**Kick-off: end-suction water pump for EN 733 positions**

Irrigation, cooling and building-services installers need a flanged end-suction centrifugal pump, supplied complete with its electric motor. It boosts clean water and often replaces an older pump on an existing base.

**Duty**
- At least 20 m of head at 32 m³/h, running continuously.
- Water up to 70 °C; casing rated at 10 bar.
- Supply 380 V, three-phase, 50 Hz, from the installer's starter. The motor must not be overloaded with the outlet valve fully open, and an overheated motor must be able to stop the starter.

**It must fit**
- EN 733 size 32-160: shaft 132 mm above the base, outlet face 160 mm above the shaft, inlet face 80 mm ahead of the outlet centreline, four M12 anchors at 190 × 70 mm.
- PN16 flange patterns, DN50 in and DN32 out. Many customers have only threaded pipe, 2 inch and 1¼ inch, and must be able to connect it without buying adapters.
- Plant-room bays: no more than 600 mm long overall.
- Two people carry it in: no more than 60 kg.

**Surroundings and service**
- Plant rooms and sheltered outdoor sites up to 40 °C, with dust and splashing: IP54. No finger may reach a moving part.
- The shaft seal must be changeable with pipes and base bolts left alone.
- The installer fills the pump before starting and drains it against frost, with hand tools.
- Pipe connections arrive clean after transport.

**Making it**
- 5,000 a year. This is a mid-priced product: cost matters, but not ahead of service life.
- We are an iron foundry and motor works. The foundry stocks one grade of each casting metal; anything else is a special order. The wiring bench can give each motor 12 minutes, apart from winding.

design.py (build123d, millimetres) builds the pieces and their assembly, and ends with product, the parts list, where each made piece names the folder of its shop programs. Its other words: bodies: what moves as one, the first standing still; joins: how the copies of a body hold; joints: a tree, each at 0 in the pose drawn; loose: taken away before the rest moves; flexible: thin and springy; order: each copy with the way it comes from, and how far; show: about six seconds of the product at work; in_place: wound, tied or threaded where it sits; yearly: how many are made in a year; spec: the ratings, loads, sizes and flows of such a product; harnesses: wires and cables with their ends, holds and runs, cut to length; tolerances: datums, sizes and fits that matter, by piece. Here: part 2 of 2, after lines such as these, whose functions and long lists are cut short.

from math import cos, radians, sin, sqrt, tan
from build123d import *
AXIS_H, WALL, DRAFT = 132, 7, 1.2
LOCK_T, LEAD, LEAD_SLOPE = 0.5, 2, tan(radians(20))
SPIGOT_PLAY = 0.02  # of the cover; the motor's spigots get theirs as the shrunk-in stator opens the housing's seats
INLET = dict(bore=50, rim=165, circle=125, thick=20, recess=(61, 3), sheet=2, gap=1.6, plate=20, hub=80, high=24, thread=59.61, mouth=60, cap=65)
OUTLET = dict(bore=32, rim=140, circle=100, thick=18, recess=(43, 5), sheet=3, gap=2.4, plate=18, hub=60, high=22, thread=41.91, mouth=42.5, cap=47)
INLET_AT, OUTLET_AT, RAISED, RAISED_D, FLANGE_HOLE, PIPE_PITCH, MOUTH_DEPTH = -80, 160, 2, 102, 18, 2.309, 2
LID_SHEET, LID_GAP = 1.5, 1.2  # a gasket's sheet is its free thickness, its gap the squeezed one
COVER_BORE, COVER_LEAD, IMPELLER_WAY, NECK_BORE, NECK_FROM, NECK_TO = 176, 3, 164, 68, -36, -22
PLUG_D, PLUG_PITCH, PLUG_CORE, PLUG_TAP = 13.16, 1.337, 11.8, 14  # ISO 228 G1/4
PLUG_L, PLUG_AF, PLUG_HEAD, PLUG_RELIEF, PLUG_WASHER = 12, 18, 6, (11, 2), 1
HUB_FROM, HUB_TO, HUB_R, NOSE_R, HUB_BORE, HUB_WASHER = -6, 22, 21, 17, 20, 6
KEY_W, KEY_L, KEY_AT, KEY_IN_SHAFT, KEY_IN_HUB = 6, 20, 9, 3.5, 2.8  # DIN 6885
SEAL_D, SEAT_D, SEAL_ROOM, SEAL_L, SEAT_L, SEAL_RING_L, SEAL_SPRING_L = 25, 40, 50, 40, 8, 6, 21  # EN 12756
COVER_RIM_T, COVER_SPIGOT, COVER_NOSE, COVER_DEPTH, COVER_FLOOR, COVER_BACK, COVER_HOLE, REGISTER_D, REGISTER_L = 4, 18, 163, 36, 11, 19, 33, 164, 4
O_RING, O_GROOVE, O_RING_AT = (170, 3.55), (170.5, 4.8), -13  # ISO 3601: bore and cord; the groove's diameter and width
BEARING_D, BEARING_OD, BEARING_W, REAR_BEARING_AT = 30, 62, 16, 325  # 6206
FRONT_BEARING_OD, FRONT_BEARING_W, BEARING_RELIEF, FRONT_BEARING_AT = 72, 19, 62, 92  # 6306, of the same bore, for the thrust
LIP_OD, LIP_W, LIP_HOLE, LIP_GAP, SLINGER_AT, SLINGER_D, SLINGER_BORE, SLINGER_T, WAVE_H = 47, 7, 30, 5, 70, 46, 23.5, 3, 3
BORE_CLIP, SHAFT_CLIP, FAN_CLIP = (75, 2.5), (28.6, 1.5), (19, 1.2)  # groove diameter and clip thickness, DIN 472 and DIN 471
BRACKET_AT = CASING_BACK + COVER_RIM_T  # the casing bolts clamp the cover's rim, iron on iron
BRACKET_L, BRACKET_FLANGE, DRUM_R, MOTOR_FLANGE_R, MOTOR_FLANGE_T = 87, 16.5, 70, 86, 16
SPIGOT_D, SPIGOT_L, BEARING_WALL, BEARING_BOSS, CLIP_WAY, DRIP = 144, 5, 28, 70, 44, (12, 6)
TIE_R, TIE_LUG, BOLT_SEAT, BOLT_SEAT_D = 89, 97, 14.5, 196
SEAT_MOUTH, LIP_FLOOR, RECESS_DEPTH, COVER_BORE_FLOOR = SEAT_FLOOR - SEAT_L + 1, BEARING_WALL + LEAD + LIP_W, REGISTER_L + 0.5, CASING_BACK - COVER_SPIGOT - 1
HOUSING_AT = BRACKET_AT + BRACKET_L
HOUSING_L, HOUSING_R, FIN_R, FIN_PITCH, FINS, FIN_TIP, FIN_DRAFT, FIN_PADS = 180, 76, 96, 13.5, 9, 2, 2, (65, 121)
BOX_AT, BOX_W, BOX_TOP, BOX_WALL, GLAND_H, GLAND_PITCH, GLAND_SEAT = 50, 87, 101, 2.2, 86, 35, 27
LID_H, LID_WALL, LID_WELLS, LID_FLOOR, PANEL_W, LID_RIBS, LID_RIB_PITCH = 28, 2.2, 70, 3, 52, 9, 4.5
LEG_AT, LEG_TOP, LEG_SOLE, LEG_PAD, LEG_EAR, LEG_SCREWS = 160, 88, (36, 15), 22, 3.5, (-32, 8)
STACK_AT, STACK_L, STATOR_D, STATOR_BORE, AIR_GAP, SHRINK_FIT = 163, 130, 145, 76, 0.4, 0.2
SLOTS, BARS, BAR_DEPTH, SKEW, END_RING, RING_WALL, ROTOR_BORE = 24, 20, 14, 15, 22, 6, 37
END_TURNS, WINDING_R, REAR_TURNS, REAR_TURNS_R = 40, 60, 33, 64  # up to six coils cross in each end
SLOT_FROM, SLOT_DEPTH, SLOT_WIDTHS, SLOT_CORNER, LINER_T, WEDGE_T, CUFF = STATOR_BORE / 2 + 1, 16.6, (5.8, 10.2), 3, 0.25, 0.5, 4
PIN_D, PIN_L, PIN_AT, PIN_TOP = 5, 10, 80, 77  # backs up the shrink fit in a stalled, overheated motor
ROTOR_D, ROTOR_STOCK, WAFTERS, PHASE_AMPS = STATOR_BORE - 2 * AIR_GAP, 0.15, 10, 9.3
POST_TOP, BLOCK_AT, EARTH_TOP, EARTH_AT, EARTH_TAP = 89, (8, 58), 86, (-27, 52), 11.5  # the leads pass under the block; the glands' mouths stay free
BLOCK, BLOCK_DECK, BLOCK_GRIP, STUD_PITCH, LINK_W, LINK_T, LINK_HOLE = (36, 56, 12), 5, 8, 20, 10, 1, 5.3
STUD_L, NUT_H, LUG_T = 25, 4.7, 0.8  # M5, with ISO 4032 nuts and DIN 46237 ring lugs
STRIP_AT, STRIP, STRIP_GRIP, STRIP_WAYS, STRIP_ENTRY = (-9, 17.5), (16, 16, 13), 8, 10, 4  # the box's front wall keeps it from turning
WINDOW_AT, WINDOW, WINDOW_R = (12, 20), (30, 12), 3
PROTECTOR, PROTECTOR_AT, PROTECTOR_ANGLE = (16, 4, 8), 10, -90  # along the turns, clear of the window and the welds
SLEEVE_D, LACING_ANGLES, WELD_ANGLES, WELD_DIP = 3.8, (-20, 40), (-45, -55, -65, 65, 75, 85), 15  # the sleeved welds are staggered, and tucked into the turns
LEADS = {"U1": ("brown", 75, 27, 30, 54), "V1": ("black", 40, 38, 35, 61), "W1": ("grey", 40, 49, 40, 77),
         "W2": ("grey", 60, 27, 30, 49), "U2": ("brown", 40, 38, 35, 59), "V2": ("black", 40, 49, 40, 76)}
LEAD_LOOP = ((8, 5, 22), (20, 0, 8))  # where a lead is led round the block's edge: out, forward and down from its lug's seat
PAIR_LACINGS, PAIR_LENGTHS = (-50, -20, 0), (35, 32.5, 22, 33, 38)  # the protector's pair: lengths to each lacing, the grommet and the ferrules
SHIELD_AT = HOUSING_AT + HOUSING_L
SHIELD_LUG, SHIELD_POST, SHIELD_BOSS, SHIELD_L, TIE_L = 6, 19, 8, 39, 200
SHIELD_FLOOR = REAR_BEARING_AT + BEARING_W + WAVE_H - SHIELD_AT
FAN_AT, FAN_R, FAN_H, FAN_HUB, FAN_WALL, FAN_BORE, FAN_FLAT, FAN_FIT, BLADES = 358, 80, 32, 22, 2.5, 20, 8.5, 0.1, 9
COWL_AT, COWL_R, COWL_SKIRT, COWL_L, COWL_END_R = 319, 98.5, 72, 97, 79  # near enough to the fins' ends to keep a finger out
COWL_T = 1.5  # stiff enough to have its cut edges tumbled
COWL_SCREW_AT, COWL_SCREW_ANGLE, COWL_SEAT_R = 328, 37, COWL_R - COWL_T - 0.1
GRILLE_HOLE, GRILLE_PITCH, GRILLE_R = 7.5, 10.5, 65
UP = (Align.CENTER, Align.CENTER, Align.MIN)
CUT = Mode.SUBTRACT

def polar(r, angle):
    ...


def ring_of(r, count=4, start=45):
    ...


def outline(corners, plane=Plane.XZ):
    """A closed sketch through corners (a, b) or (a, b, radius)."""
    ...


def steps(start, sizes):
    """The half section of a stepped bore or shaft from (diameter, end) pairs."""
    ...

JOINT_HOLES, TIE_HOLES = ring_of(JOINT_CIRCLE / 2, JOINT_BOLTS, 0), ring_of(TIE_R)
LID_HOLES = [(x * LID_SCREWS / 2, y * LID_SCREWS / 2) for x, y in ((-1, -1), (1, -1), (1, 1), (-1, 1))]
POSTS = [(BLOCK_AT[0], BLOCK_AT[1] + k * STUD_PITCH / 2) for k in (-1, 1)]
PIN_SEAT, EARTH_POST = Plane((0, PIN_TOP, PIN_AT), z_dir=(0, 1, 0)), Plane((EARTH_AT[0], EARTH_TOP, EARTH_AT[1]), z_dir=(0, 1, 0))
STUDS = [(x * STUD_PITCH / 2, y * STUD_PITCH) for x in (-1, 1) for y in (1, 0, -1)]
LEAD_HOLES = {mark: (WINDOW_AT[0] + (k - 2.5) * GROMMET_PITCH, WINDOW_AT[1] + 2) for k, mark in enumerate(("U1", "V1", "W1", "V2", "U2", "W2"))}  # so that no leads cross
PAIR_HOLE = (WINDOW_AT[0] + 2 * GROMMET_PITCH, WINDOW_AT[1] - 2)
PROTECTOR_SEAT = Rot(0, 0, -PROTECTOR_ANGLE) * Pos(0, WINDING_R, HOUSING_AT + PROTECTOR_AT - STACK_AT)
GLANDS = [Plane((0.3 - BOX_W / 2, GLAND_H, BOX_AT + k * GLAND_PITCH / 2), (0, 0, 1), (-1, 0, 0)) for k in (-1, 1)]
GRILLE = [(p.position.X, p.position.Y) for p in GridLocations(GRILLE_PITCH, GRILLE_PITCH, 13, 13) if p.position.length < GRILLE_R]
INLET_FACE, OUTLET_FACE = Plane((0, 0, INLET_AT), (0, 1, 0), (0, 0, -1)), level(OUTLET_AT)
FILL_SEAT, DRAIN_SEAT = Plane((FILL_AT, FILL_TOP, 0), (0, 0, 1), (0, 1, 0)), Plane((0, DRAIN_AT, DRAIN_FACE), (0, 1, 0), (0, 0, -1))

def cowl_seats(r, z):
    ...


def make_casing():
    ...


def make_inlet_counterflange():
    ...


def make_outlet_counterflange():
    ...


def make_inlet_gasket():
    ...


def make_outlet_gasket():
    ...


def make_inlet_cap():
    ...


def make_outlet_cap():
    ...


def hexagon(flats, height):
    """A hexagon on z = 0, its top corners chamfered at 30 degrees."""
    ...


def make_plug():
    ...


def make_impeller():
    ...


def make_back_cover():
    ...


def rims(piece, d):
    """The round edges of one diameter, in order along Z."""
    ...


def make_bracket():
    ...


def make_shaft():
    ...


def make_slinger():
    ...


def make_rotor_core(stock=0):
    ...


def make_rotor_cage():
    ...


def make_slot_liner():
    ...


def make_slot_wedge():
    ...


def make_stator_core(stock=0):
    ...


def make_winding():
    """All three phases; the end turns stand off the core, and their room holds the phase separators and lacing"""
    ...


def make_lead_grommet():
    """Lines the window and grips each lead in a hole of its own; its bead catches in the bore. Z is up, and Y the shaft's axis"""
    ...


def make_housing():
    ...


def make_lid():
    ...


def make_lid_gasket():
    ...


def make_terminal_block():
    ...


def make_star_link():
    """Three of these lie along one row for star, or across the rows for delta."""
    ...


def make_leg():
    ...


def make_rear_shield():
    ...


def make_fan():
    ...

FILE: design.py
def cowl_form(inset, start=0):
    """The solid that the cowl's outside (inset 0) or inside (inset one sheet) encloses."""
    shift = inset * tan(radians(22.5))
    with BuildPart() as form:
        revolve(outline([(0, start), (COWL_R - inset, start), (COWL_R - inset, COWL_SKIRT - shift, 6 - inset),
                         (COWL_END_R - shift, COWL_L - inset, 12 - inset), (0, COWL_L - inset)]), Axis.Z)
    return form.part


def make_cowl():
    with BuildPart() as cowl:
        add(cowl_form(0))
        add(cowl_form(COWL_T), mode=CUT)
        with BuildSketch(Plane.XY.offset(COWL_L)):
            with Locations(GRILLE):
                RectangleRounded(GRILLE_HOLE, GRILLE_HOLE, 1)
        extrude(amount=-COWL_T, mode=CUT)
        with Locations(cowl_seats(COWL_R, COWL_SCREW_AT - COWL_AT)):
            Hole(2.75, 3)
    return cowl.part



def make_ring(bore, outside, height):
    with BuildPart() as ring:
        Cylinder(outside / 2, height, align=UP)
        Hole(bore / 2)
    return ring.part


def make_bolt(d, length, flats, head):
    with BuildPart() as bolt:
        add(hexagon(flats, head))
        revolve(steps(-length, [(d, 0)]), Axis.Z)
    return bolt.part


def make_nut(d, flats, height):
    with BuildPart() as nut:
        add(hexagon(flats, height))
        Hole(d / 2)
    return nut.part


def make_screw(d, length, head_d, head):
    with BuildPart() as screw:
        revolve(steps(-length, [(d, 0), (head_d, head)]), Axis.Z)
        fillet(rims(screw, head_d)[-1], head / 2)
        with Locations(Pos(0, 0, head), Pos(0, 0, head) * Rot(0, 0, 90)):
            Box(d, 1, head, mode=CUT)
    return screw.part


def make_socket_screw(d, length, head_d, key):
    with BuildPart() as screw:
        revolve(steps(-length, [(d, 0), (head_d, d)]), Axis.Z)
        with BuildSketch(Plane.XY.offset(d)):
            RegularPolygon(key / 2, 6, major_radius=False)
        extrude(amount=-d / 2, mode=CUT)
    return screw.part


def make_turned(*corners):
    with BuildPart() as piece:
        revolve(outline(corners), Axis.Z)
    return piece.part


def make_circlip(bore, outside, thick):
    with BuildPart() as clip:
        add(make_ring(bore, outside, thick))
        Box(outside, bore / 6, 3 * thick, align=(Align.MIN, Align.CENTER, Align.CENTER), mode=CUT)
    return clip.part


def make_key():
    with BuildPart() as key:
        with BuildSketch(Plane.YZ):
            SlotOverall(KEY_L, KEY_W, rotation=90)
        extrude(amount=KEY_W)
    return key.part


def make_gland():
    with BuildPart() as gland:
        revolve(outline([(0, -7), (10, -7), (10, 0), (13, 0), (13, 1.5), (10, 1.5), (10, 8), (11.8, 8), (11.8, 24, 4.5), (0, 24)]), Axis.Z)
        for at, height in ((1.5, 5), (8, 9)):
            with Locations((0, 0, at)):
                add(hexagon(24, height))
        revolve(steps(-7, [(13, 17)]) + steps(18, [(6, 22.5), (14, 24)]), Axis.Z, mode=CUT)
    return gland.part


def make_protector():
    with BuildPart() as protector:
        Box(*PROTECTOR)
        chamfer(protector.edges(), 0.6)
    return protector.part


def make_terminal_strip():
    with BuildPart() as strip:
        Box(*STRIP[:2], STRIP_GRIP, align=UP)
        Hole(1.7)
        with Locations((0, 0, STRIP_GRIP)), GridLocations(STRIP_WAYS, 9, 2, 2):
            add(make_ring(4, 5.6, STRIP[2] - STRIP_GRIP))  # the clamp screws' wells
        with Locations(Plane.XZ), Locations((0, STRIP_ENTRY)), GridLocations(STRIP_WAYS, 0, 2, 1):
            Hole(1.75)  # a wire entry on each side
    return strip.part


def at(x):
    """The frame of a piece whose origin lies on the shaft's axis at x."""
    return Location(Plane((x, 0, AXIS_H), (0, 1, 0), (1, 0, 0)))


def on_box(across, height, along):
    """An upright frame at a point of the housing."""
    return Pos(HOUSING_AT + along, across, AXIS_H + height) * Rot(0, 0, 90)


if __name__ == "__main__":
    inlet, outlet = at(0) * Location(INLET_FACE), at(0) * Location(OUTLET_FACE)
    flange_bolts = [(face * Pos(x, y), port) for face, port in ((inlet, INLET), (outlet, OUTLET)) for x, y in ring_of(port["circle"] / 2)]
    plugs = [at(0) * Location(seat) for seat in (FILL_SEAT, DRAIN_SEAT)]
    block, lid, leg = on_box(BLOCK_AT[0], POST_TOP, BLOCK_AT[1]), on_box(0, BOX_TOP + LID_GAP, BOX_AT), at(HOUSING_AT + LEG_AT) * Pos(0, -LEG_TOP)
    cowl_screws = [at(0) * Location(seat) for seat in cowl_seats(COWL_R, COWL_SCREW_AT)]
    leg_screws, locked = [leg * Pos(0, -LEG_EAR, z) * Rot(90, 0, 0) for z in LEG_SCREWS], Pos(0, 0, LOCK_T)
    block_screws, strip = [on_box(x, POST_TOP + BLOCK_GRIP, z) for x, z in POSTS], on_box(STRIP_AT[0], POST_TOP, STRIP_AT[1])
    earth_post, earth_washer, earth_screw = [on_box(EARTH_AT[0], EARTH_TOP + z, EARTH_AT[1]) for z in (0, 0.6, 1.6)]
    slots, liner, wedge = [at(STACK_AT) * Rot(0, 0, 360 * k / SLOTS) for k in range(SLOTS)], make_slot_liner(), make_slot_wedge()
    link_h = BLOCK[2] + 2 * NUT_H + LUG_T  # each winding lug is locked between two nuts, under the links and the installer's lugs
    links = [(block * Pos(STUD_PITCH / 2, 0, link_h + k * LINK_T), side * STUD_PITCH) for k, side in enumerate((1, -1, 1))]
    top_nuts = [block * Pos(x, y, link_h + (len(links) if x > 0 else 1) * LINK_T) for x, y in STUDS]
    seal_face = HUB_TO + SEAL_L - SEAT_L
    lip_seal = make_turned((SEAL_D / 2, 1), (14.5, 1), (14.5, 5), (18, 5), (18, 0), (LIP_OD / 2, 0), (LIP_OD / 2, LIP_W), (13.5, LIP_W), (SEAL_D / 2, 3))
    seat = make_turned((13.2, 0), (17.5, 0), (17.5, SEAT_L - 1.5), (13.2, SEAT_L - 1.5))
    cup = make_turned((17.5, 1.5), (SEAT_D / 2 + 0.3, 1.5), (SEAT_D / 2 + 0.3, SEAT_L), (15, SEAT_L), (15, SEAT_L - 1.5), (17.5, SEAT_L - 1.5))
    bellows = make_turned((SEAL_D / 2 - 0.6, 0), (15.5, 0), (15.5, 12), (14.5, 15), (15.5, 18), (15.5, SEAL_SPRING_L), (19.5, SEAL_SPRING_L), (19.5, 29), (17, 29),
                          (17, 26), (13.5, 26), (13.5, 18), (13, 15), (13.5, 12), (SEAL_D / 2 - 0.6, 10))
    assembly = Compound(children=[
        at(0) * make_casing(),  # Casing-1
        inlet * Pos(0, 0, INLET["gap"]) * make_inlet_counterflange(),  # Inlet counterflange-1
        outlet * Pos(0, 0, OUTLET["gap"]) * make_outlet_counterflange(),  # Outlet counterflange-1
        inlet * Pos(0, 0, (INLET["gap"] - INLET["sheet"]) / 2) * make_inlet_gasket(),  # Inlet gasket-1
        outlet * Pos(0, 0, (OUTLET["gap"] - OUTLET["sheet"]) / 2) * make_outlet_gasket(),  # Outlet gasket-1
        inlet * Pos(0, 0, INLET["gap"] + INLET["high"]) * make_inlet_cap(),  # Inlet cap-1
        outlet * Pos(0, 0, OUTLET["gap"] + OUTLET["high"]) * make_outlet_cap(),  # Outlet cap-1
        *[p * Pos(0, 0, port["gap"] + port["plate"]) * make_ring(17, 30, 3) for p, port in flange_bolts],  # Flange washer
        *[p * Pos(0, 0, port["gap"] + port["plate"] + 3) * make_bolt(16, 65, 24, 10) for p, port in flange_bolts],  # Flange bolt
        *[p * Pos(0, 0, -port["thick"]) * Rot(180, 0, 0) * make_nut(16, 24, 14.8) for p, port in flange_bolts],  # Flange nut
        *[p * make_ring(13.3, 18, PLUG_WASHER) for p in plugs],  # Plug washer
        *[p * Pos(0, 0, PLUG_WASHER) * make_plug() for p in plugs],  # Plug
        at(BRACKET_AT + O_RING_AT) * Torus(sum(O_RING) / 2, O_RING[1] / 2),  # Casing gasket-1
        at(BRACKET_AT) * make_back_cover(),  # Back cover-1
        at(BRACKET_AT) * make_bracket(),  # Bracket-1
        *[at(BRACKET_AT + BOLT_SEAT) * Pos(x, y) * make_ring(10.5, 20, LOCK_T) for x, y in JOINT_HOLES],  # Lock washer M10
        *[at(BRACKET_AT + BOLT_SEAT + LOCK_T) * Pos(x, y) * make_bolt(10, 35, 16, 6.4) for x, y in JOINT_HOLES],  # Casing bolt
        at(0) * make_shaft(),  # Shaft-1
        at(0) * make_impeller(),  # Impeller-1
        at(KEY_AT) * Pos(HUB_BORE / 2 - KEY_IN_SHAFT, 0) * make_key(),  # Key-1
        at(HUB_FROM - HUB_WASHER) * make_ring(13, 30, HUB_WASHER),  # Impeller washer-1
        at(HUB_FROM - HUB_WASHER - LOCK_T) * make_ring(13, 24, LOCK_T),  # Lock washer-1
        at(HUB_FROM - HUB_WASHER - LOCK_T) * Rot(180, 0, 0) * make_nut(12, 18, 10.8),  # Impeller nut-1
        at(seal_face) * cup,  # Seal cup-1
        at(seal_face) * seat,  # Seal seat-1
        at(seal_face - SEAL_RING_L) * make_ring(27, 34, SEAL_RING_L),  # Seal ring-1
        at(HUB_TO) * bellows,  # Seal bellows-1
        at(HUB_TO) * make_ring(32, 38, SEAL_SPRING_L),  # Seal spring-1
        at(SLINGER_AT) * make_slinger(),  # Slinger-1
        at(BRACKET_AT + LIP_FLOOR - LIP_W) * lip_seal,  # Lip seal-1
        at(SHIELD_AT + SHIELD_FLOOR + LIP_W) * Rot(180, 0, 0) * lip_seal,  # Lip seal-2
        at(FRONT_BEARING_AT) * make_ring(BEARING_D, 44.6, FRONT_BEARING_W),  # Front bearing inner ring-1
        at(FRONT_BEARING_AT) * make_ring(45.2, FRONT_BEARING_OD, FRONT_BEARING_W),  # Front bearing outer ring-1
        at(REAR_BEARING_AT) * make_turned((BEARING_D / 2, 0), (22, 0), (22, BEARING_W / 2), (18.5, BEARING_W / 2), (18.5, BEARING_W), (BEARING_D / 2, BEARING_W)),  # Rear bearing inner ring-1
        at(REAR_BEARING_AT) * make_turned((22.3, 0), (BEARING_OD / 2, 0), (BEARING_OD / 2, BEARING_W), (18.8, BEARING_W), (18.8, BEARING_W / 2), (22.3, BEARING_W / 2)),  # Rear bearing outer ring-1
        at(FRONT_BEARING_AT + FRONT_BEARING_W) * make_circlip(64, *BORE_CLIP),  # Bearing circlip-1
        at(FRONT_BEARING_AT - SHAFT_CLIP[1]) * make_circlip(SHAFT_CLIP[0], 36, SHAFT_CLIP[1]),  # Shaft circlip-1
        at(REAR_BEARING_AT + BEARING_W) * make_ring(52, 61, WAVE_H),  # Wave washer-1
        at(STACK_AT) * make_rotor_core(),  # Rotor core-1
        at(STACK_AT) * make_rotor_cage(),  # Rotor cage-1
        at(STACK_AT) * make_stator_core(),  # Stator core-1
        *[p * liner for p in slots],  # Slot liner
        *[p * Location(Plane((SLOT_FROM, 0, STACK_L / 2), (0, 1, 0), (1, 0, 0))) * wedge for p in slots],  # Slot wedge
        at(STACK_AT) * make_winding(),  # Winding-1
        at(STACK_AT) * PROTECTOR_SEAT * make_protector(),  # Thermal protector-1
        at(HOUSING_AT) * make_housing(),  # Housing-1
        at(HOUSING_AT) * Location(PIN_SEAT.offset(-PIN_L)) * make_ring(PIN_D - 2, PIN_D, PIN_L),  # Stator pin-1
        on_box(0, 0, WINDOW_AT[1]) * make_lead_grommet(),  # Lead grommet-1
        at(SHIELD_AT) * make_rear_shield(),  # Rear shield-1
        *[at(SHIELD_AT + SHIELD_LUG) * Pos(x, y) * make_ring(6.4, 12, LOCK_T) for x, y in TIE_HOLES],  # Lock washer M6
        *[at(SHIELD_AT + SHIELD_LUG + LOCK_T) * Pos(x, y) * make_bolt(6, TIE_L, 10, 4) for x, y in TIE_HOLES],  # Tie bolt
        at(FAN_AT) * make_fan(),  # Fan-1
        at(FAN_AT + FAN_HUB) * make_circlip(FAN_CLIP[0], 24.2, FAN_CLIP[1]),  # Fan circlip-1
        at(COWL_AT) * make_cowl(),  # Cowl-1
        *[p * make_ring(5.3, 10, LOCK_T) for p in (*cowl_screws, *leg_screws, earth_screw)],  # Lock washer M5
        *[p * locked * make_screw(5, 8, 9.5, 3.7) for p in cowl_screws],  # Cowl screw
        leg * make_leg(),  # Leg-1
        *[p * locked * make_screw(5, 12, 9.5, 3.7) for p in leg_screws],  # Leg screw
        block * make_terminal_block(),  # Terminal block-1
        *[p * make_ring(4.3, 9, LOCK_T) for p in block_screws],  # Lock washer M4
        *[p * locked * make_screw(4, 16, 8, 3.1) for p in block_screws],  # Block screw
        *[block * Pos(x, y, BLOCK[2] - BLOCK_DECK) * Rot(180, 0, 0) * make_bolt(5, STUD_L, 8, 3.5) for x, y in STUDS],  # Terminal stud
        *[block * Pos(x, y, z) * make_nut(5, 8, NUT_H) for z in (BLOCK[2], link_h - NUT_H) for x, y in STUDS],  # Terminal nut
        *[p * make_ring(5.3, 10, LOCK_T) for p in top_nuts],  # Lock washer M5
        *[p * locked * make_nut(5, 8, NUT_H) for p in top_nuts],  # Terminal nut
        *[block * Pos(x, y, link_h) * make_ring(5.3, 10, 1) for x, y in STUDS[:3]],  # Terminal washer
        *[p * Pos(0, -y) * make_ring(5.3, 10, 1) for p, y in links],  # Terminal washer
        *[p * Pos(0, y / 2) * make_star_link() for p, y in links],  # Star link
        earth_post * make_ring(5.3, 10, 0.6),  # Serrated washer-1
        earth_washer * make_ring(5.3, 10, 1),  # Earth washer-1
        earth_screw * locked * make_screw(5, 12, 9.5, 3.7),  # Earth screw-1
        strip * make_terminal_strip(),  # Terminal strip-1
        strip * Pos(0, 0, STRIP_GRIP) * make_ring(3.2, 7, LOCK_T),  # Lock washer M3-1
        strip * Pos(0, 0, STRIP_GRIP) * locked * make_screw(3, 16, 5.6, 2.4),  # Strip screw-1
        *[at(HOUSING_AT) * Location(p) * make_gland() for p in GLANDS],  # Cable gland
        lid * Pos(0, 0, -(LID_GAP + LID_SHEET) / 2) * make_lid_gasket(),  # Lid gasket-1
        lid * make_lid(),  # Lid-1
        *[lid * Pos(x, y, LID_FLOOR) * make_socket_screw(4, 12, 7, 3) for x, y in LID_HOLES],  # Lid screw
    ])


def copies(name, last, first=1):
    return [f"{name}-{k}" for k in range(first, last + 1)]


def made(name, material, finish, **more):
    return {name: {"folder": name.lower().replace(" ", "_"), "material": material, "finish": finish, **more}}


def thread(male, d, pitch, seat, length):
    return {"male": male, "d": d, "pitch": pitch, "from": list(seat.origin), "to": list(seat.offset(-length).origin)}


def fit(d, z, size):
    return {"at": [d / 2, 0, z], "size": size}


def put(names, way, travel):
    return {"put": [names] if isinstance(names, str) else names, "from": way, "travel": travel}


def from_behind(name, places, back):
    """Fasteners that come in from the side and then go forward."""
    return [{"put": [f"{name}-{k + 1}"], "path": [[back, 0, 0], [0, y, z]]} for k, (y, z) in enumerate(places)]


def radial(angle):
    return Vector(0, *polar(1, 90 - angle))


def on_turns(angle, along, lift=0):
    return list(on_box(0, 0, along).position + radial(angle) * (WINDING_R + lift))


def lacing(angle, along):
    """Glass tape round the lead and the end turns, varnished with them."""
    return {"by": "tape", "on": "Winding-1", "at": on_turns(angle, along, SLEEVE_D / 2), "along": list(radial(angle + 90))}


def in_grommet(across, along):
    middle = on_box(across, sqrt(((HOUSING_R + SPIGOT_D / 2) / 2) ** 2 - across ** 2), along)
    return {"by": "Lead grommet-1", "at": list(middle.position), "along": TOP, "after": "Lead grommet-1"}


def winding_leads():
    """Each lead is welded to its coil end under a glass sleeve. It passes under the block and loops up to its lug, which is crimped after threading."""
    ends, holds, runs, wires = {}, {}, [], []
    for k, (mark, (colour, slant, sleeved, to_hole, to_lug)) in enumerate(LEADS.items()):
        (x, y), (row, rank), angle = STUDS[k], divmod(k, 3), WELD_ANGLES[k]
        side, lane = 2 * row - 1, LEAD_HOLES[mark][1] - rank * SLEEVE_D
        seat, out = on_box(BLOCK_AT[0] + x, POST_TOP + BLOCK[2] + NUT_H, BLOCK_AT[1] - y).position, Vector(polar(1, 180 - side * slant))
        coil, laced, hole = (f"{what} {mark}" for what in ("coil", "lacing", "grommet"))
        ends[coil] = {"on": "Winding-1", "by": "weld", "at": on_turns(angle, lane), "out": list(radial(angle - side * (90 - WELD_DIP)))}
        ends[mark] = {"on": f"Terminal stud-{k + 1}", "by": "ring M5", "at": list(seat), "out": list(out), "row": TOP, "after": "@block", "fitted_in_place": True,
                      "keyed": f"{colour}, with a marker sleeve {mark}"}
        holds[laced], holds[hole] = lacing(LACING_ANGLES[row], lane), in_grommet(*LEAD_HOLES[mark])
        loop = [list(seat + out * reach - Vector(forward, 0, down)) for reach, forward, down in LEAD_LOOP]
        runs += [{"via": [coil, sleeved, laced], "cover": "white sleeve"}, [laced, to_hole, hole, to_lug, *loop, mark]]
        wires.append([mark, f"{coil}.1", f"{mark}.1", f"1.5 mm2 silicone 600 V {colour}", PHASE_AMPS])
    return {"name": "Winding leads", "after": "Thermal protector-1", "ends": ends, "holds": holds, "runs": runs, "wires": wires}


def protector_leads():
    """The protector's own pair; its glass sleeve parts the control circuit from the phases."""
    face, entry = at(STACK_AT) * PROTECTOR_SEAT * Pos(PROTECTOR[0] / 2, 1), on_box(STRIP_AT[0] + STRIP[1] / 2, POST_TOP + STRIP_ENTRY, STRIP_AT[1])
    ends = {"protector": {"on": "Thermal protector-1", "by": "lead", "at": list(face.position), "out": list(face.x_axis.direction), "row": REAR, "pitch": 2.5},
            "strip": {"on": "Terminal strip-1", "by": "ferrule", "at": list(entry.position), "out": [0, 1, 0], "row": REAR, "pitch": STRIP_WAYS,
                      "after": "Strip screw-1", "fitted_in_place": True}}
    holds = {**{f"lacing {k}": lacing(angle, PROTECTOR_AT) for k, angle in enumerate(PAIR_LACINGS, 1)}, "grommet": in_grommet(*PAIR_HOLE)}
    via = ["protector", *[item for stretch in zip(PAIR_LENGTHS, (*holds, "strip")) for item in stretch]]
    return {"name": "Protector leads", "after": "Thermal protector-1", "ends": ends, "holds": holds, "runs": [{"via": via, "cover": "white sleeve"}],
            "wires": [[f"TB{k}", f"protector.{k}", f"strip.{k}", "0.5 mm2 PTFE 600 V white", 2.5] for k in (1, 2)]}


# The teal is sprayed on the built pump, bolt heads included; each piece lists it by itself
TEAL, IRON, ALLOY, EPDM, CORE_STEEL = "#1f9599 paint", "cast iron", "aluminium A380", "rubber EPDM", "electrical steel M400-50A"
CAGE_MELT = "rotor aluminium 99.7 (ASTM B179 170.1), 60% IACS"
FRONT, REAR, TOP, BELOW = [-1, 0, 0], [1, 0, 0], [0, 0, 1], [0, 0, -1]
FACE_SEAL = "mechanical face seal EN 12756 25 mm"

product = {
    "name": "Flanged end-suction centrifugal pump",
    "yearly": 5000,
    "pieces": {
        **made("Casing", IRON, TEAL, threads=[thread(False, PLUG_D, PLUG_PITCH, seat, PLUG_TAP) for seat in (FILL_SEAT, DRAIN_SEAT)]),
        **made("Inlet counterflange", IRON, TEAL, threads=[thread(False, INLET["thread"], PIPE_PITCH, Plane.XY, MOUTH_DEPTH - INLET["high"])]),
        **made("Outlet counterflange", IRON, TEAL, threads=[thread(False, OUTLET["thread"], PIPE_PITCH, Plane.XY, MOUTH_DEPTH - OUTLET["high"])]),
        **made("Inlet gasket", EPDM, "black rubber"),
        **made("Outlet gasket", EPDM, "black rubber"),
        **made("Lid gasket", EPDM, "black rubber"),
        **made("Slinger", EPDM, "black rubber"),
        **made("Lead grommet", "silicone", "black rubber"),
        **made("Inlet cap", "LDPE", "white plastic", flexible=True),
        **made("Outlet cap", "LDPE", "white plastic", flexible=True),
        **made("Plug", "brass C360", "brass", threads=[thread(True, PLUG_D, PLUG_PITCH, Plane.XY, PLUG_L)]),
        **made("Impeller", IRON, "dark grey paint"),
        **made("Back cover", IRON, "black paint"),
        **made("Bracket", IRON, TEAL),
        **made("Shaft", "stainless steel 420", "stainless steel"),  # bar sold hardened and tempered; magnetic, as it carries the rotor's flux
        **made("Rotor core", CORE_STEEL, "grey paint"),
        **made("Rotor cage", ALLOY, "aluminium"),  # to be poured in CAGE_MELT; A380 is the only aluminium that the shop lists for die casting
        **made("Stator core", CORE_STEEL, "grey paint"),
        **made("Slot liner", "polyester film", "white plastic", flexible=True),
        **made("Slot wedge", "polyester film", "white plastic", flexible=True),
        **made("Winding", "copper winding", "copper"),
        **made("Housing", ALLOY, TEAL),
        **made("Rear shield", ALLOY, TEAL),
        **made("Leg", ALLOY, TEAL),
        **made("Fan", "PP-GF30", "black plastic"),
        **made("Cowl", "steel DC01", "#2b2829 paint"),
        **made("Terminal block", "bakelite", "#4a2c1c plastic"),
        **made("Star link", "brass C260", "brass"),
        **made("Lid", "PC-ABS V0", "#353233 plastic"),
        "Flange bolt": {"bought": "ISO4017 M16x65", "finish": "zinc steel"},
        "Flange washer": {"bought": "ISO7089 M16", "finish": "zinc steel"},
        "Flange nut": {"bought": "ISO4032 M16", "finish": "zinc steel"},
        "Plug washer": {"bought": "sealing washer DIN 7603 for G1/4", "material": "copper", "finish": "copper"},
        "Casing gasket": {"bought": "ORING {}x{}".format(*O_RING), "material": EPDM, "finish": "black rubber"},
        "Casing bolt": {"bought": "ISO4017 M10x35", "finish": TEAL},
        "Tie bolt": {"bought": "motor through bolt M6 x 200, hexagon head, 8.8", "material": "bolt steel 23MnB4", "finish": TEAL,
                     "threads": [thread(True, 6, 1, Plane.XY.offset(24 - TIE_L), 24)]},
        "Key": {"bought": "parallel key DIN 6885 A 6x6x20", "material": "stainless steel 304", "finish": "stainless steel"},
        "Impeller washer": {"bought": "thick washer DIN 7349 13x30x6", "material": "stainless steel 304", "finish": "stainless steel"},
        "Lock washer": {"bought": "DIN137 M12", "material": "stainless spring steel 301", "finish": "stainless steel"},
        **{f"Lock washer M{d}": {"bought": f"DIN137 M{d}", "finish": finish} for d, finish in ((10, TEAL), (6, TEAL), (5, "zinc steel"), (4, "zinc steel"), (3, "zinc steel"))},
        "Impeller nut": {"bought": "ISO4032 M12", "material": "stainless steel 304", "finish": "stainless steel"},
        "Seal cup": {"bought": f"{FACE_SEAL}, seat cup", "material": EPDM, "finish": "black rubber"},
        "Seal seat": {"bought": f"{FACE_SEAL}, lapped ceramic seat", "material": "alumina ceramic", "finish": "white ceramic", "grams": 10},
        "Seal ring": {"bought": f"{FACE_SEAL}, lapped carbon ring", "material": "graphite", "finish": "dark grey plastic", "grams": 4},
        "Seal bellows": {"bought": f"{FACE_SEAL}, bellows with retainer", "material": EPDM, "finish": "black rubber"},
        "Seal spring": {"bought": f"{FACE_SEAL}, coil spring, free length 42, 80 N at 21", "material": "stainless steel 304", "finish": "stainless steel", "grams": 25},
        "Lip seal": {"bought": "shaft lip seal DIN 3760 25x47x7", "material": "rubber NBR", "finish": "black rubber"},
        "Front bearing inner ring": {"bought": "BEARING 6306"},  # both bearings are sealed and greased for life; balls and seals are undrawn
        "Front bearing outer ring": {"bought": "BEARING 6306"},
        "Rear bearing inner ring": {"bought": "BEARING 6206"},
        "Rear bearing outer ring": {"bought": "BEARING 6206"},  # it slides in its seat; the step between the rings stands for the balls, which hold it against the wave washer
        "Bearing circlip": {"bought": "circlip DIN 472 72x2.5", "material": "spring steel", "finish": "blackened steel", "flexible": True},
        "Shaft circlip": {"bought": "circlip DIN 471 30x1.5", "material": "spring steel", "finish": "blackened steel", "flexible": True},
        "Fan circlip": {"bought": "circlip DIN 471 20x1.2", "material": "spring steel", "finish": "blackened steel", "flexible": True},
        "Wave washer": {"bought": "wave spring washer 52x61, free height 5, 200 N at 3", "material": "spring steel", "finish": "blackened steel", "grams": 4},
        "Stator pin": {"bought": "spring pin ISO 8752 5x10", "material": "spring steel", "finish": "blackened steel"},
        "Thermal protector": {"bought": "bimetal thermal protector 150 C 250 V 2.5 A, insulated, with leads 175 long", "material": "PBT-GF30", "finish": "white plastic", "grams": 3},
        "Cowl screw": {"bought": "ISO7045 M5x8", "finish": "zinc steel"},
        "Leg screw": {"bought": "ISO7045 M5x12", "finish": TEAL},
        "Block screw": {"bought": "ISO7045 M4x16"},
        "Terminal stud": {"bought": f"ISO4017 M5x{STUD_L}", "material": "brass C260", "finish": "brass"},
        "Terminal nut": {"bought": "ISO4032 M5", "material": "brass C260", "finish": "brass"},
        "Terminal washer": {"bought": "ISO7089 M5", "material": "brass C260", "finish": "brass"},
        "Earth screw": {"bought": "ISO7045 M5x12"},
        "Earth washer": {"bought": "ISO7089 M5"},
        "Serrated washer": {"bought": "serrated washer DIN 6798 A 5.3", "material": "spring steel", "finish": "zinc steel"},  # bites the bare post and the earth lug
        "Terminal strip": {"bought": "two-way screw terminal strip 400 V 2.5 mm2", "material": "PA6 V0", "finish": "white plastic", "grams": 6},
        "Strip screw": {"bought": "ISO7045 M3x16"},
        "Lid screw": {"bought": "ISO4762 M4x12"},
        "Cable gland": {"bought": "cable gland M20x1.5 IP68 with blanking membrane", "material": "PA6", "finish": "#2b2829 plastic", "grams": 10,
                        "threads": [thread(True, 20, 1.5, Plane.XY, 7)]},
    },
    "tolerances": {  # the spigots centre the impeller's neck in the casing and the rotor in the stator
        "Casing": {"features": [fit(COVER_BORE, BRACKET_AT + O_RING_AT, "H7")]},
        "Back cover": {"features": [*[fit(COVER_BORE - SPIGOT_PLAY, O_RING_AT + side * O_GROOVE[1], "h7") for side in (-1, 1)], fit(REGISTER_D - SPIGOT_PLAY, REGISTER_L / 2, "h7")]},
        "Bracket": {"features": [fit(REGISTER_D, REGISTER_L / 2, "H7"), fit(SPIGOT_D, BRACKET_L + SPIGOT_L / 2, "h7")]},
        "Housing": {"features": [fit(SPIGOT_D, SPIGOT_L, "H7"), fit(STATOR_D, HOUSING_L - SPIGOT_L, "H7")]},
        "Rear shield": {"features": [fit(STATOR_D, -SPIGOT_L / 2, "h7")]},
    },

    "bodies": {
        "frame": ["Casing-1"],
        "rotor": ["Shaft-1", "Impeller-1", "Key-1", "Impeller washer-1", "Lock washer-1", "Impeller nut-1", "Seal ring-1", "Seal bellows-1", "Seal spring-1",
                  "Slinger-1", "Front bearing inner ring-1", "Rear bearing inner ring-1", "Shaft circlip-1", "Rotor core-1", "Rotor cage-1", "Fan-1", "Fan circlip-1"],
        "inlet cap": ["Inlet cap-1"],
        "outlet cap": ["Outlet cap-1"],
    },
    "joins": [
        ["Rotor core-1", "Shaft-1", "press"], ["Stator core-1", "Housing-1", "press"],  # both are shrunk together hot
        ["Rotor cage-1", "Rotor core-1", "overmould"],
        ["Front bearing inner ring-1", "Shaft-1", "press"], ["Rear bearing inner ring-1", "Shaft-1", "press"],
        ["Fan-1", "Shaft-1", "press"], ["Slinger-1", "Shaft-1", "press"], ["Seal bellows-1", "Shaft-1", "press"], ["Seal ring-1", "Seal bellows-1", "press"],
        ["Seal cup-1", "Back cover-1", "press"], ["Seal seat-1", "Seal cup-1", "press"],
        ["Lip seal-1", "Bracket-1", "press"], ["Lip seal-2", "Rear shield-1", "press"],
        ["Stator pin-1", "Housing-1", "press"], ["Stator pin-1", "Stator core-1", "press"],
        *[[film, "Stator core-1", "glue"] for film in copies("Slot liner", SLOTS) + copies("Slot wedge", SLOTS)],
        *[["Winding-1", film, "glue"] for film in copies("Slot liner", SLOTS)], ["Thermal protector-1", "Winding-1", "glue"],  # laced and varnished
    ],
    "joints": [
        {"name": "shaft", "type": "hinge", "on": "frame", "moves": "rotor", "at": [FRONT_BEARING_AT, 0, AXIS_H], "axis": FRONT},
        {"name": "inlet cap", "type": "slide", "on": "frame", "moves": "inlet cap", "at": [INLET_AT, 0, AXIS_H], "axis": FRONT, "range": [0, 80], "loose": True},
        {"name": "outlet cap", "type": "slide", "on": "frame", "moves": "outlet cap", "at": [0, 0, AXIS_H + OUTLET_AT], "axis": TOP, "range": [0, 50], "loose": True},
    ],
    # The glands are sold blanked. The installer brings the starter with fuses and overload relay, the supply cable (rear gland, to U1 V1 W1 and the earth screw)
    # and the control cable (front gland, to the strip).
    "harnesses": [winding_leads(), protector_leads()],
    "order": [
        {"group": "stator", "steps": [{"put": ["Stator core-1"]}, put(copies("Slot liner", SLOTS), REAR, 145), {"put": ["Winding-1"], "in_place": "wound"},
                                      put(copies("Slot wedge", SLOTS), REAR, 170), put("Thermal protector-1", list(radial(PROTECTOR_ANGLE)), 20)]},
        {"group": "housing", "steps": [{"put": ["Housing-1"]}, put("@stator", REAR, 200), put("Stator pin-1", TOP, 40), put("Lead grommet-1", TOP, 45)]},  # it slides down the leads
        {"group": "cage rotor", "steps": [{"put": ["Rotor core-1"]}, put("Rotor cage-1", REAR, 150)]},  # the cage is cast in the core
        {"group": "rotor", "steps": [{"put": ["Shaft-1"]}, put("@cage rotor", FRONT, 340), put(["Rear bearing inner ring-1", "Rear bearing outer ring-1"], REAR, 70)]},
        {"group": "shield", "steps": [{"put": ["Rear shield-1"]}, put("Lip seal-2", FRONT, 50), put("Wave washer-1", FRONT, 50)]},
        {"group": "seat", "steps": [{"put": ["Seal cup-1"]}, put("Seal seat-1", FRONT, 15)]},
        {"group": "cover", "steps": [{"put": ["Back cover-1"]}, put("@seat", FRONT, 60), put("Casing gasket-1", FRONT, 30)]},
        {"group": "seal head", "steps": [{"put": ["Seal bellows-1"]}, put("Seal ring-1", REAR, 15), put("Seal spring-1", FRONT, 30)]},
        {"group": "block", "steps": [{"put": ["Terminal block-1"]}, put(copies("Terminal stud", 6), BELOW, 30), put(copies("Terminal nut", 6), TOP, 20)]},
        {"put": ["Bracket-1"]}, put(["Front bearing inner ring-1", "Front bearing outer ring-1"], REAR, 60), put("Bearing circlip-1", REAR, 40),
        put("@rotor", REAR, 180), put("Shaft circlip-1", FRONT, 130), put("Lip seal-1", FRONT, 120),  # a sleeve through the lip seal's seat backs the inner ring for pressing
        put("@housing", REAR, 260), put("@shield", REAR, 80), put(copies("Lock washer M6", 4), REAR, 30), put(copies("Tie bolt", 4), REAR, 210),
        put("Fan-1", REAR, 35), put("Fan circlip-1", REAR, 15), put("Cowl-1", REAR, 100),
        *[put(f"{name}-{k + 1}", [0, y, z], 15) for k, (y, z) in enumerate(ring_of(1, 4, COWL_SCREW_ANGLE)) for name in ("Lock washer M5", "Cowl screw")],
        put("Leg-1", BELOW, 20), put(copies("Lock washer M5", 6, 5), BELOW, 50), put(copies("Leg screw", 2), BELOW, 50),
        put("Terminal strip-1", TOP, 30), put("Lock washer M3-1", TOP, 30), put("Strip screw-1", TOP, 40),
        put("@block", TOP, 30), put(copies("Lock washer M4", 2), TOP, 30), put(copies("Block screw", 2), TOP, 45), put(copies("Terminal nut", 12, 7), TOP, 20),
        put(copies("Terminal washer", 3), TOP, 20), *[put([f"Star link-{k}", f"Terminal washer-{k + 3}"], TOP, 20) for k in (1, 2, 3)],
        put(copies("Lock washer M5", 13, 8), TOP, 20), put(copies("Terminal nut", 18, 13), TOP, 20),
        put("Serrated washer-1", TOP, 30), put("Earth washer-1", TOP, 30), put("Lock washer M5-7", TOP, 30), put("Earth screw-1", TOP, 40),
        put(copies("Cable gland", 2), [0, -1, 0], 20), put("Lid gasket-1", TOP, 20), put("Lid-1", TOP, 30), put(copies("Lid screw", 4), TOP, 45),
        put("Slinger-1", FRONT, 110), put("@cover", FRONT, 100), put("@seal head", FRONT, 90), put("Key-1", [0, 1, 0], 10), put("Impeller-1", FRONT, 60),
        put("Impeller washer-1", FRONT, 40), put("Lock washer-1", FRONT, 40), put("Impeller nut-1", FRONT, 40),
        put("Casing-1", FRONT, 100), *from_behind("Lock washer M10", JOINT_HOLES, 20), *from_behind("Casing bolt", JOINT_HOLES, 38),
        put("Plug washer-1", TOP, 10), put("Plug-1", TOP, 15), put("Plug washer-2", FRONT, 10), put("Plug-2", FRONT, 15),
        put("Inlet gasket-1", FRONT, 20), put("Inlet counterflange-1", FRONT, 20), put(copies("Flange washer", 4), FRONT, 20),
        *from_behind("Flange nut", [(y, 0) for _, y in ring_of(100)], 4), put(copies("Flange bolt", 4), FRONT, 70),  # each bolt is screwed into its waiting nut
        put("Outlet gasket-1", TOP, 20), put("Outlet counterflange-1", TOP, 20), put(copies("Flange washer", 8, 5), TOP, 20),
        *[put(f"Flange nut-{k + 5}", REAR if x > 0 else FRONT, 70) for k, (x, _) in enumerate(ring_of(1))], put(copies("Flange bolt", 8, 5), TOP, 70),
        put("Inlet cap-1", FRONT, 20), put("Outlet cap-1", TOP, 20),
    ],
    "show": [{"move": {"inlet cap": 80, "outlet cap": 50}, "seconds": 1.5}, {"move": {"shaft": 1440}, "seconds": 4.5, "steady": True}],
    "spec": {
        "volts": 380, "watts": 4000, "ip": 54, "size": [531, 244, 325], "grams": 53000,  # three phases in star; the watts are the rating at the shaft
        "mates": [["Casing-1", "PN16 flange 50", [INLET_AT, 0, AXIS_H], FRONT], ["Casing-1", "PN16 flange 32", [0, 0, AXIS_H + OUTLET_AT], TOP],
                  ["Inlet counterflange-1", "G2"], ["Outlet counterflange-1", "G1 1/4"]],
        "loads": [{"in": "Casing-1", "bar": 10}, {"joint": "shaft", "newton_metres": 13}, {"on": "Impeller-1", "newtons": 700, "way": FRONT}],
        "flows": [{"of": "water", "bar": 10, "in": [INLET_AT + 5, 0, AXIS_H], "out": [0, 0, AXIS_H + OUTLET_AT - 5], "bore": 6}],
    },
}
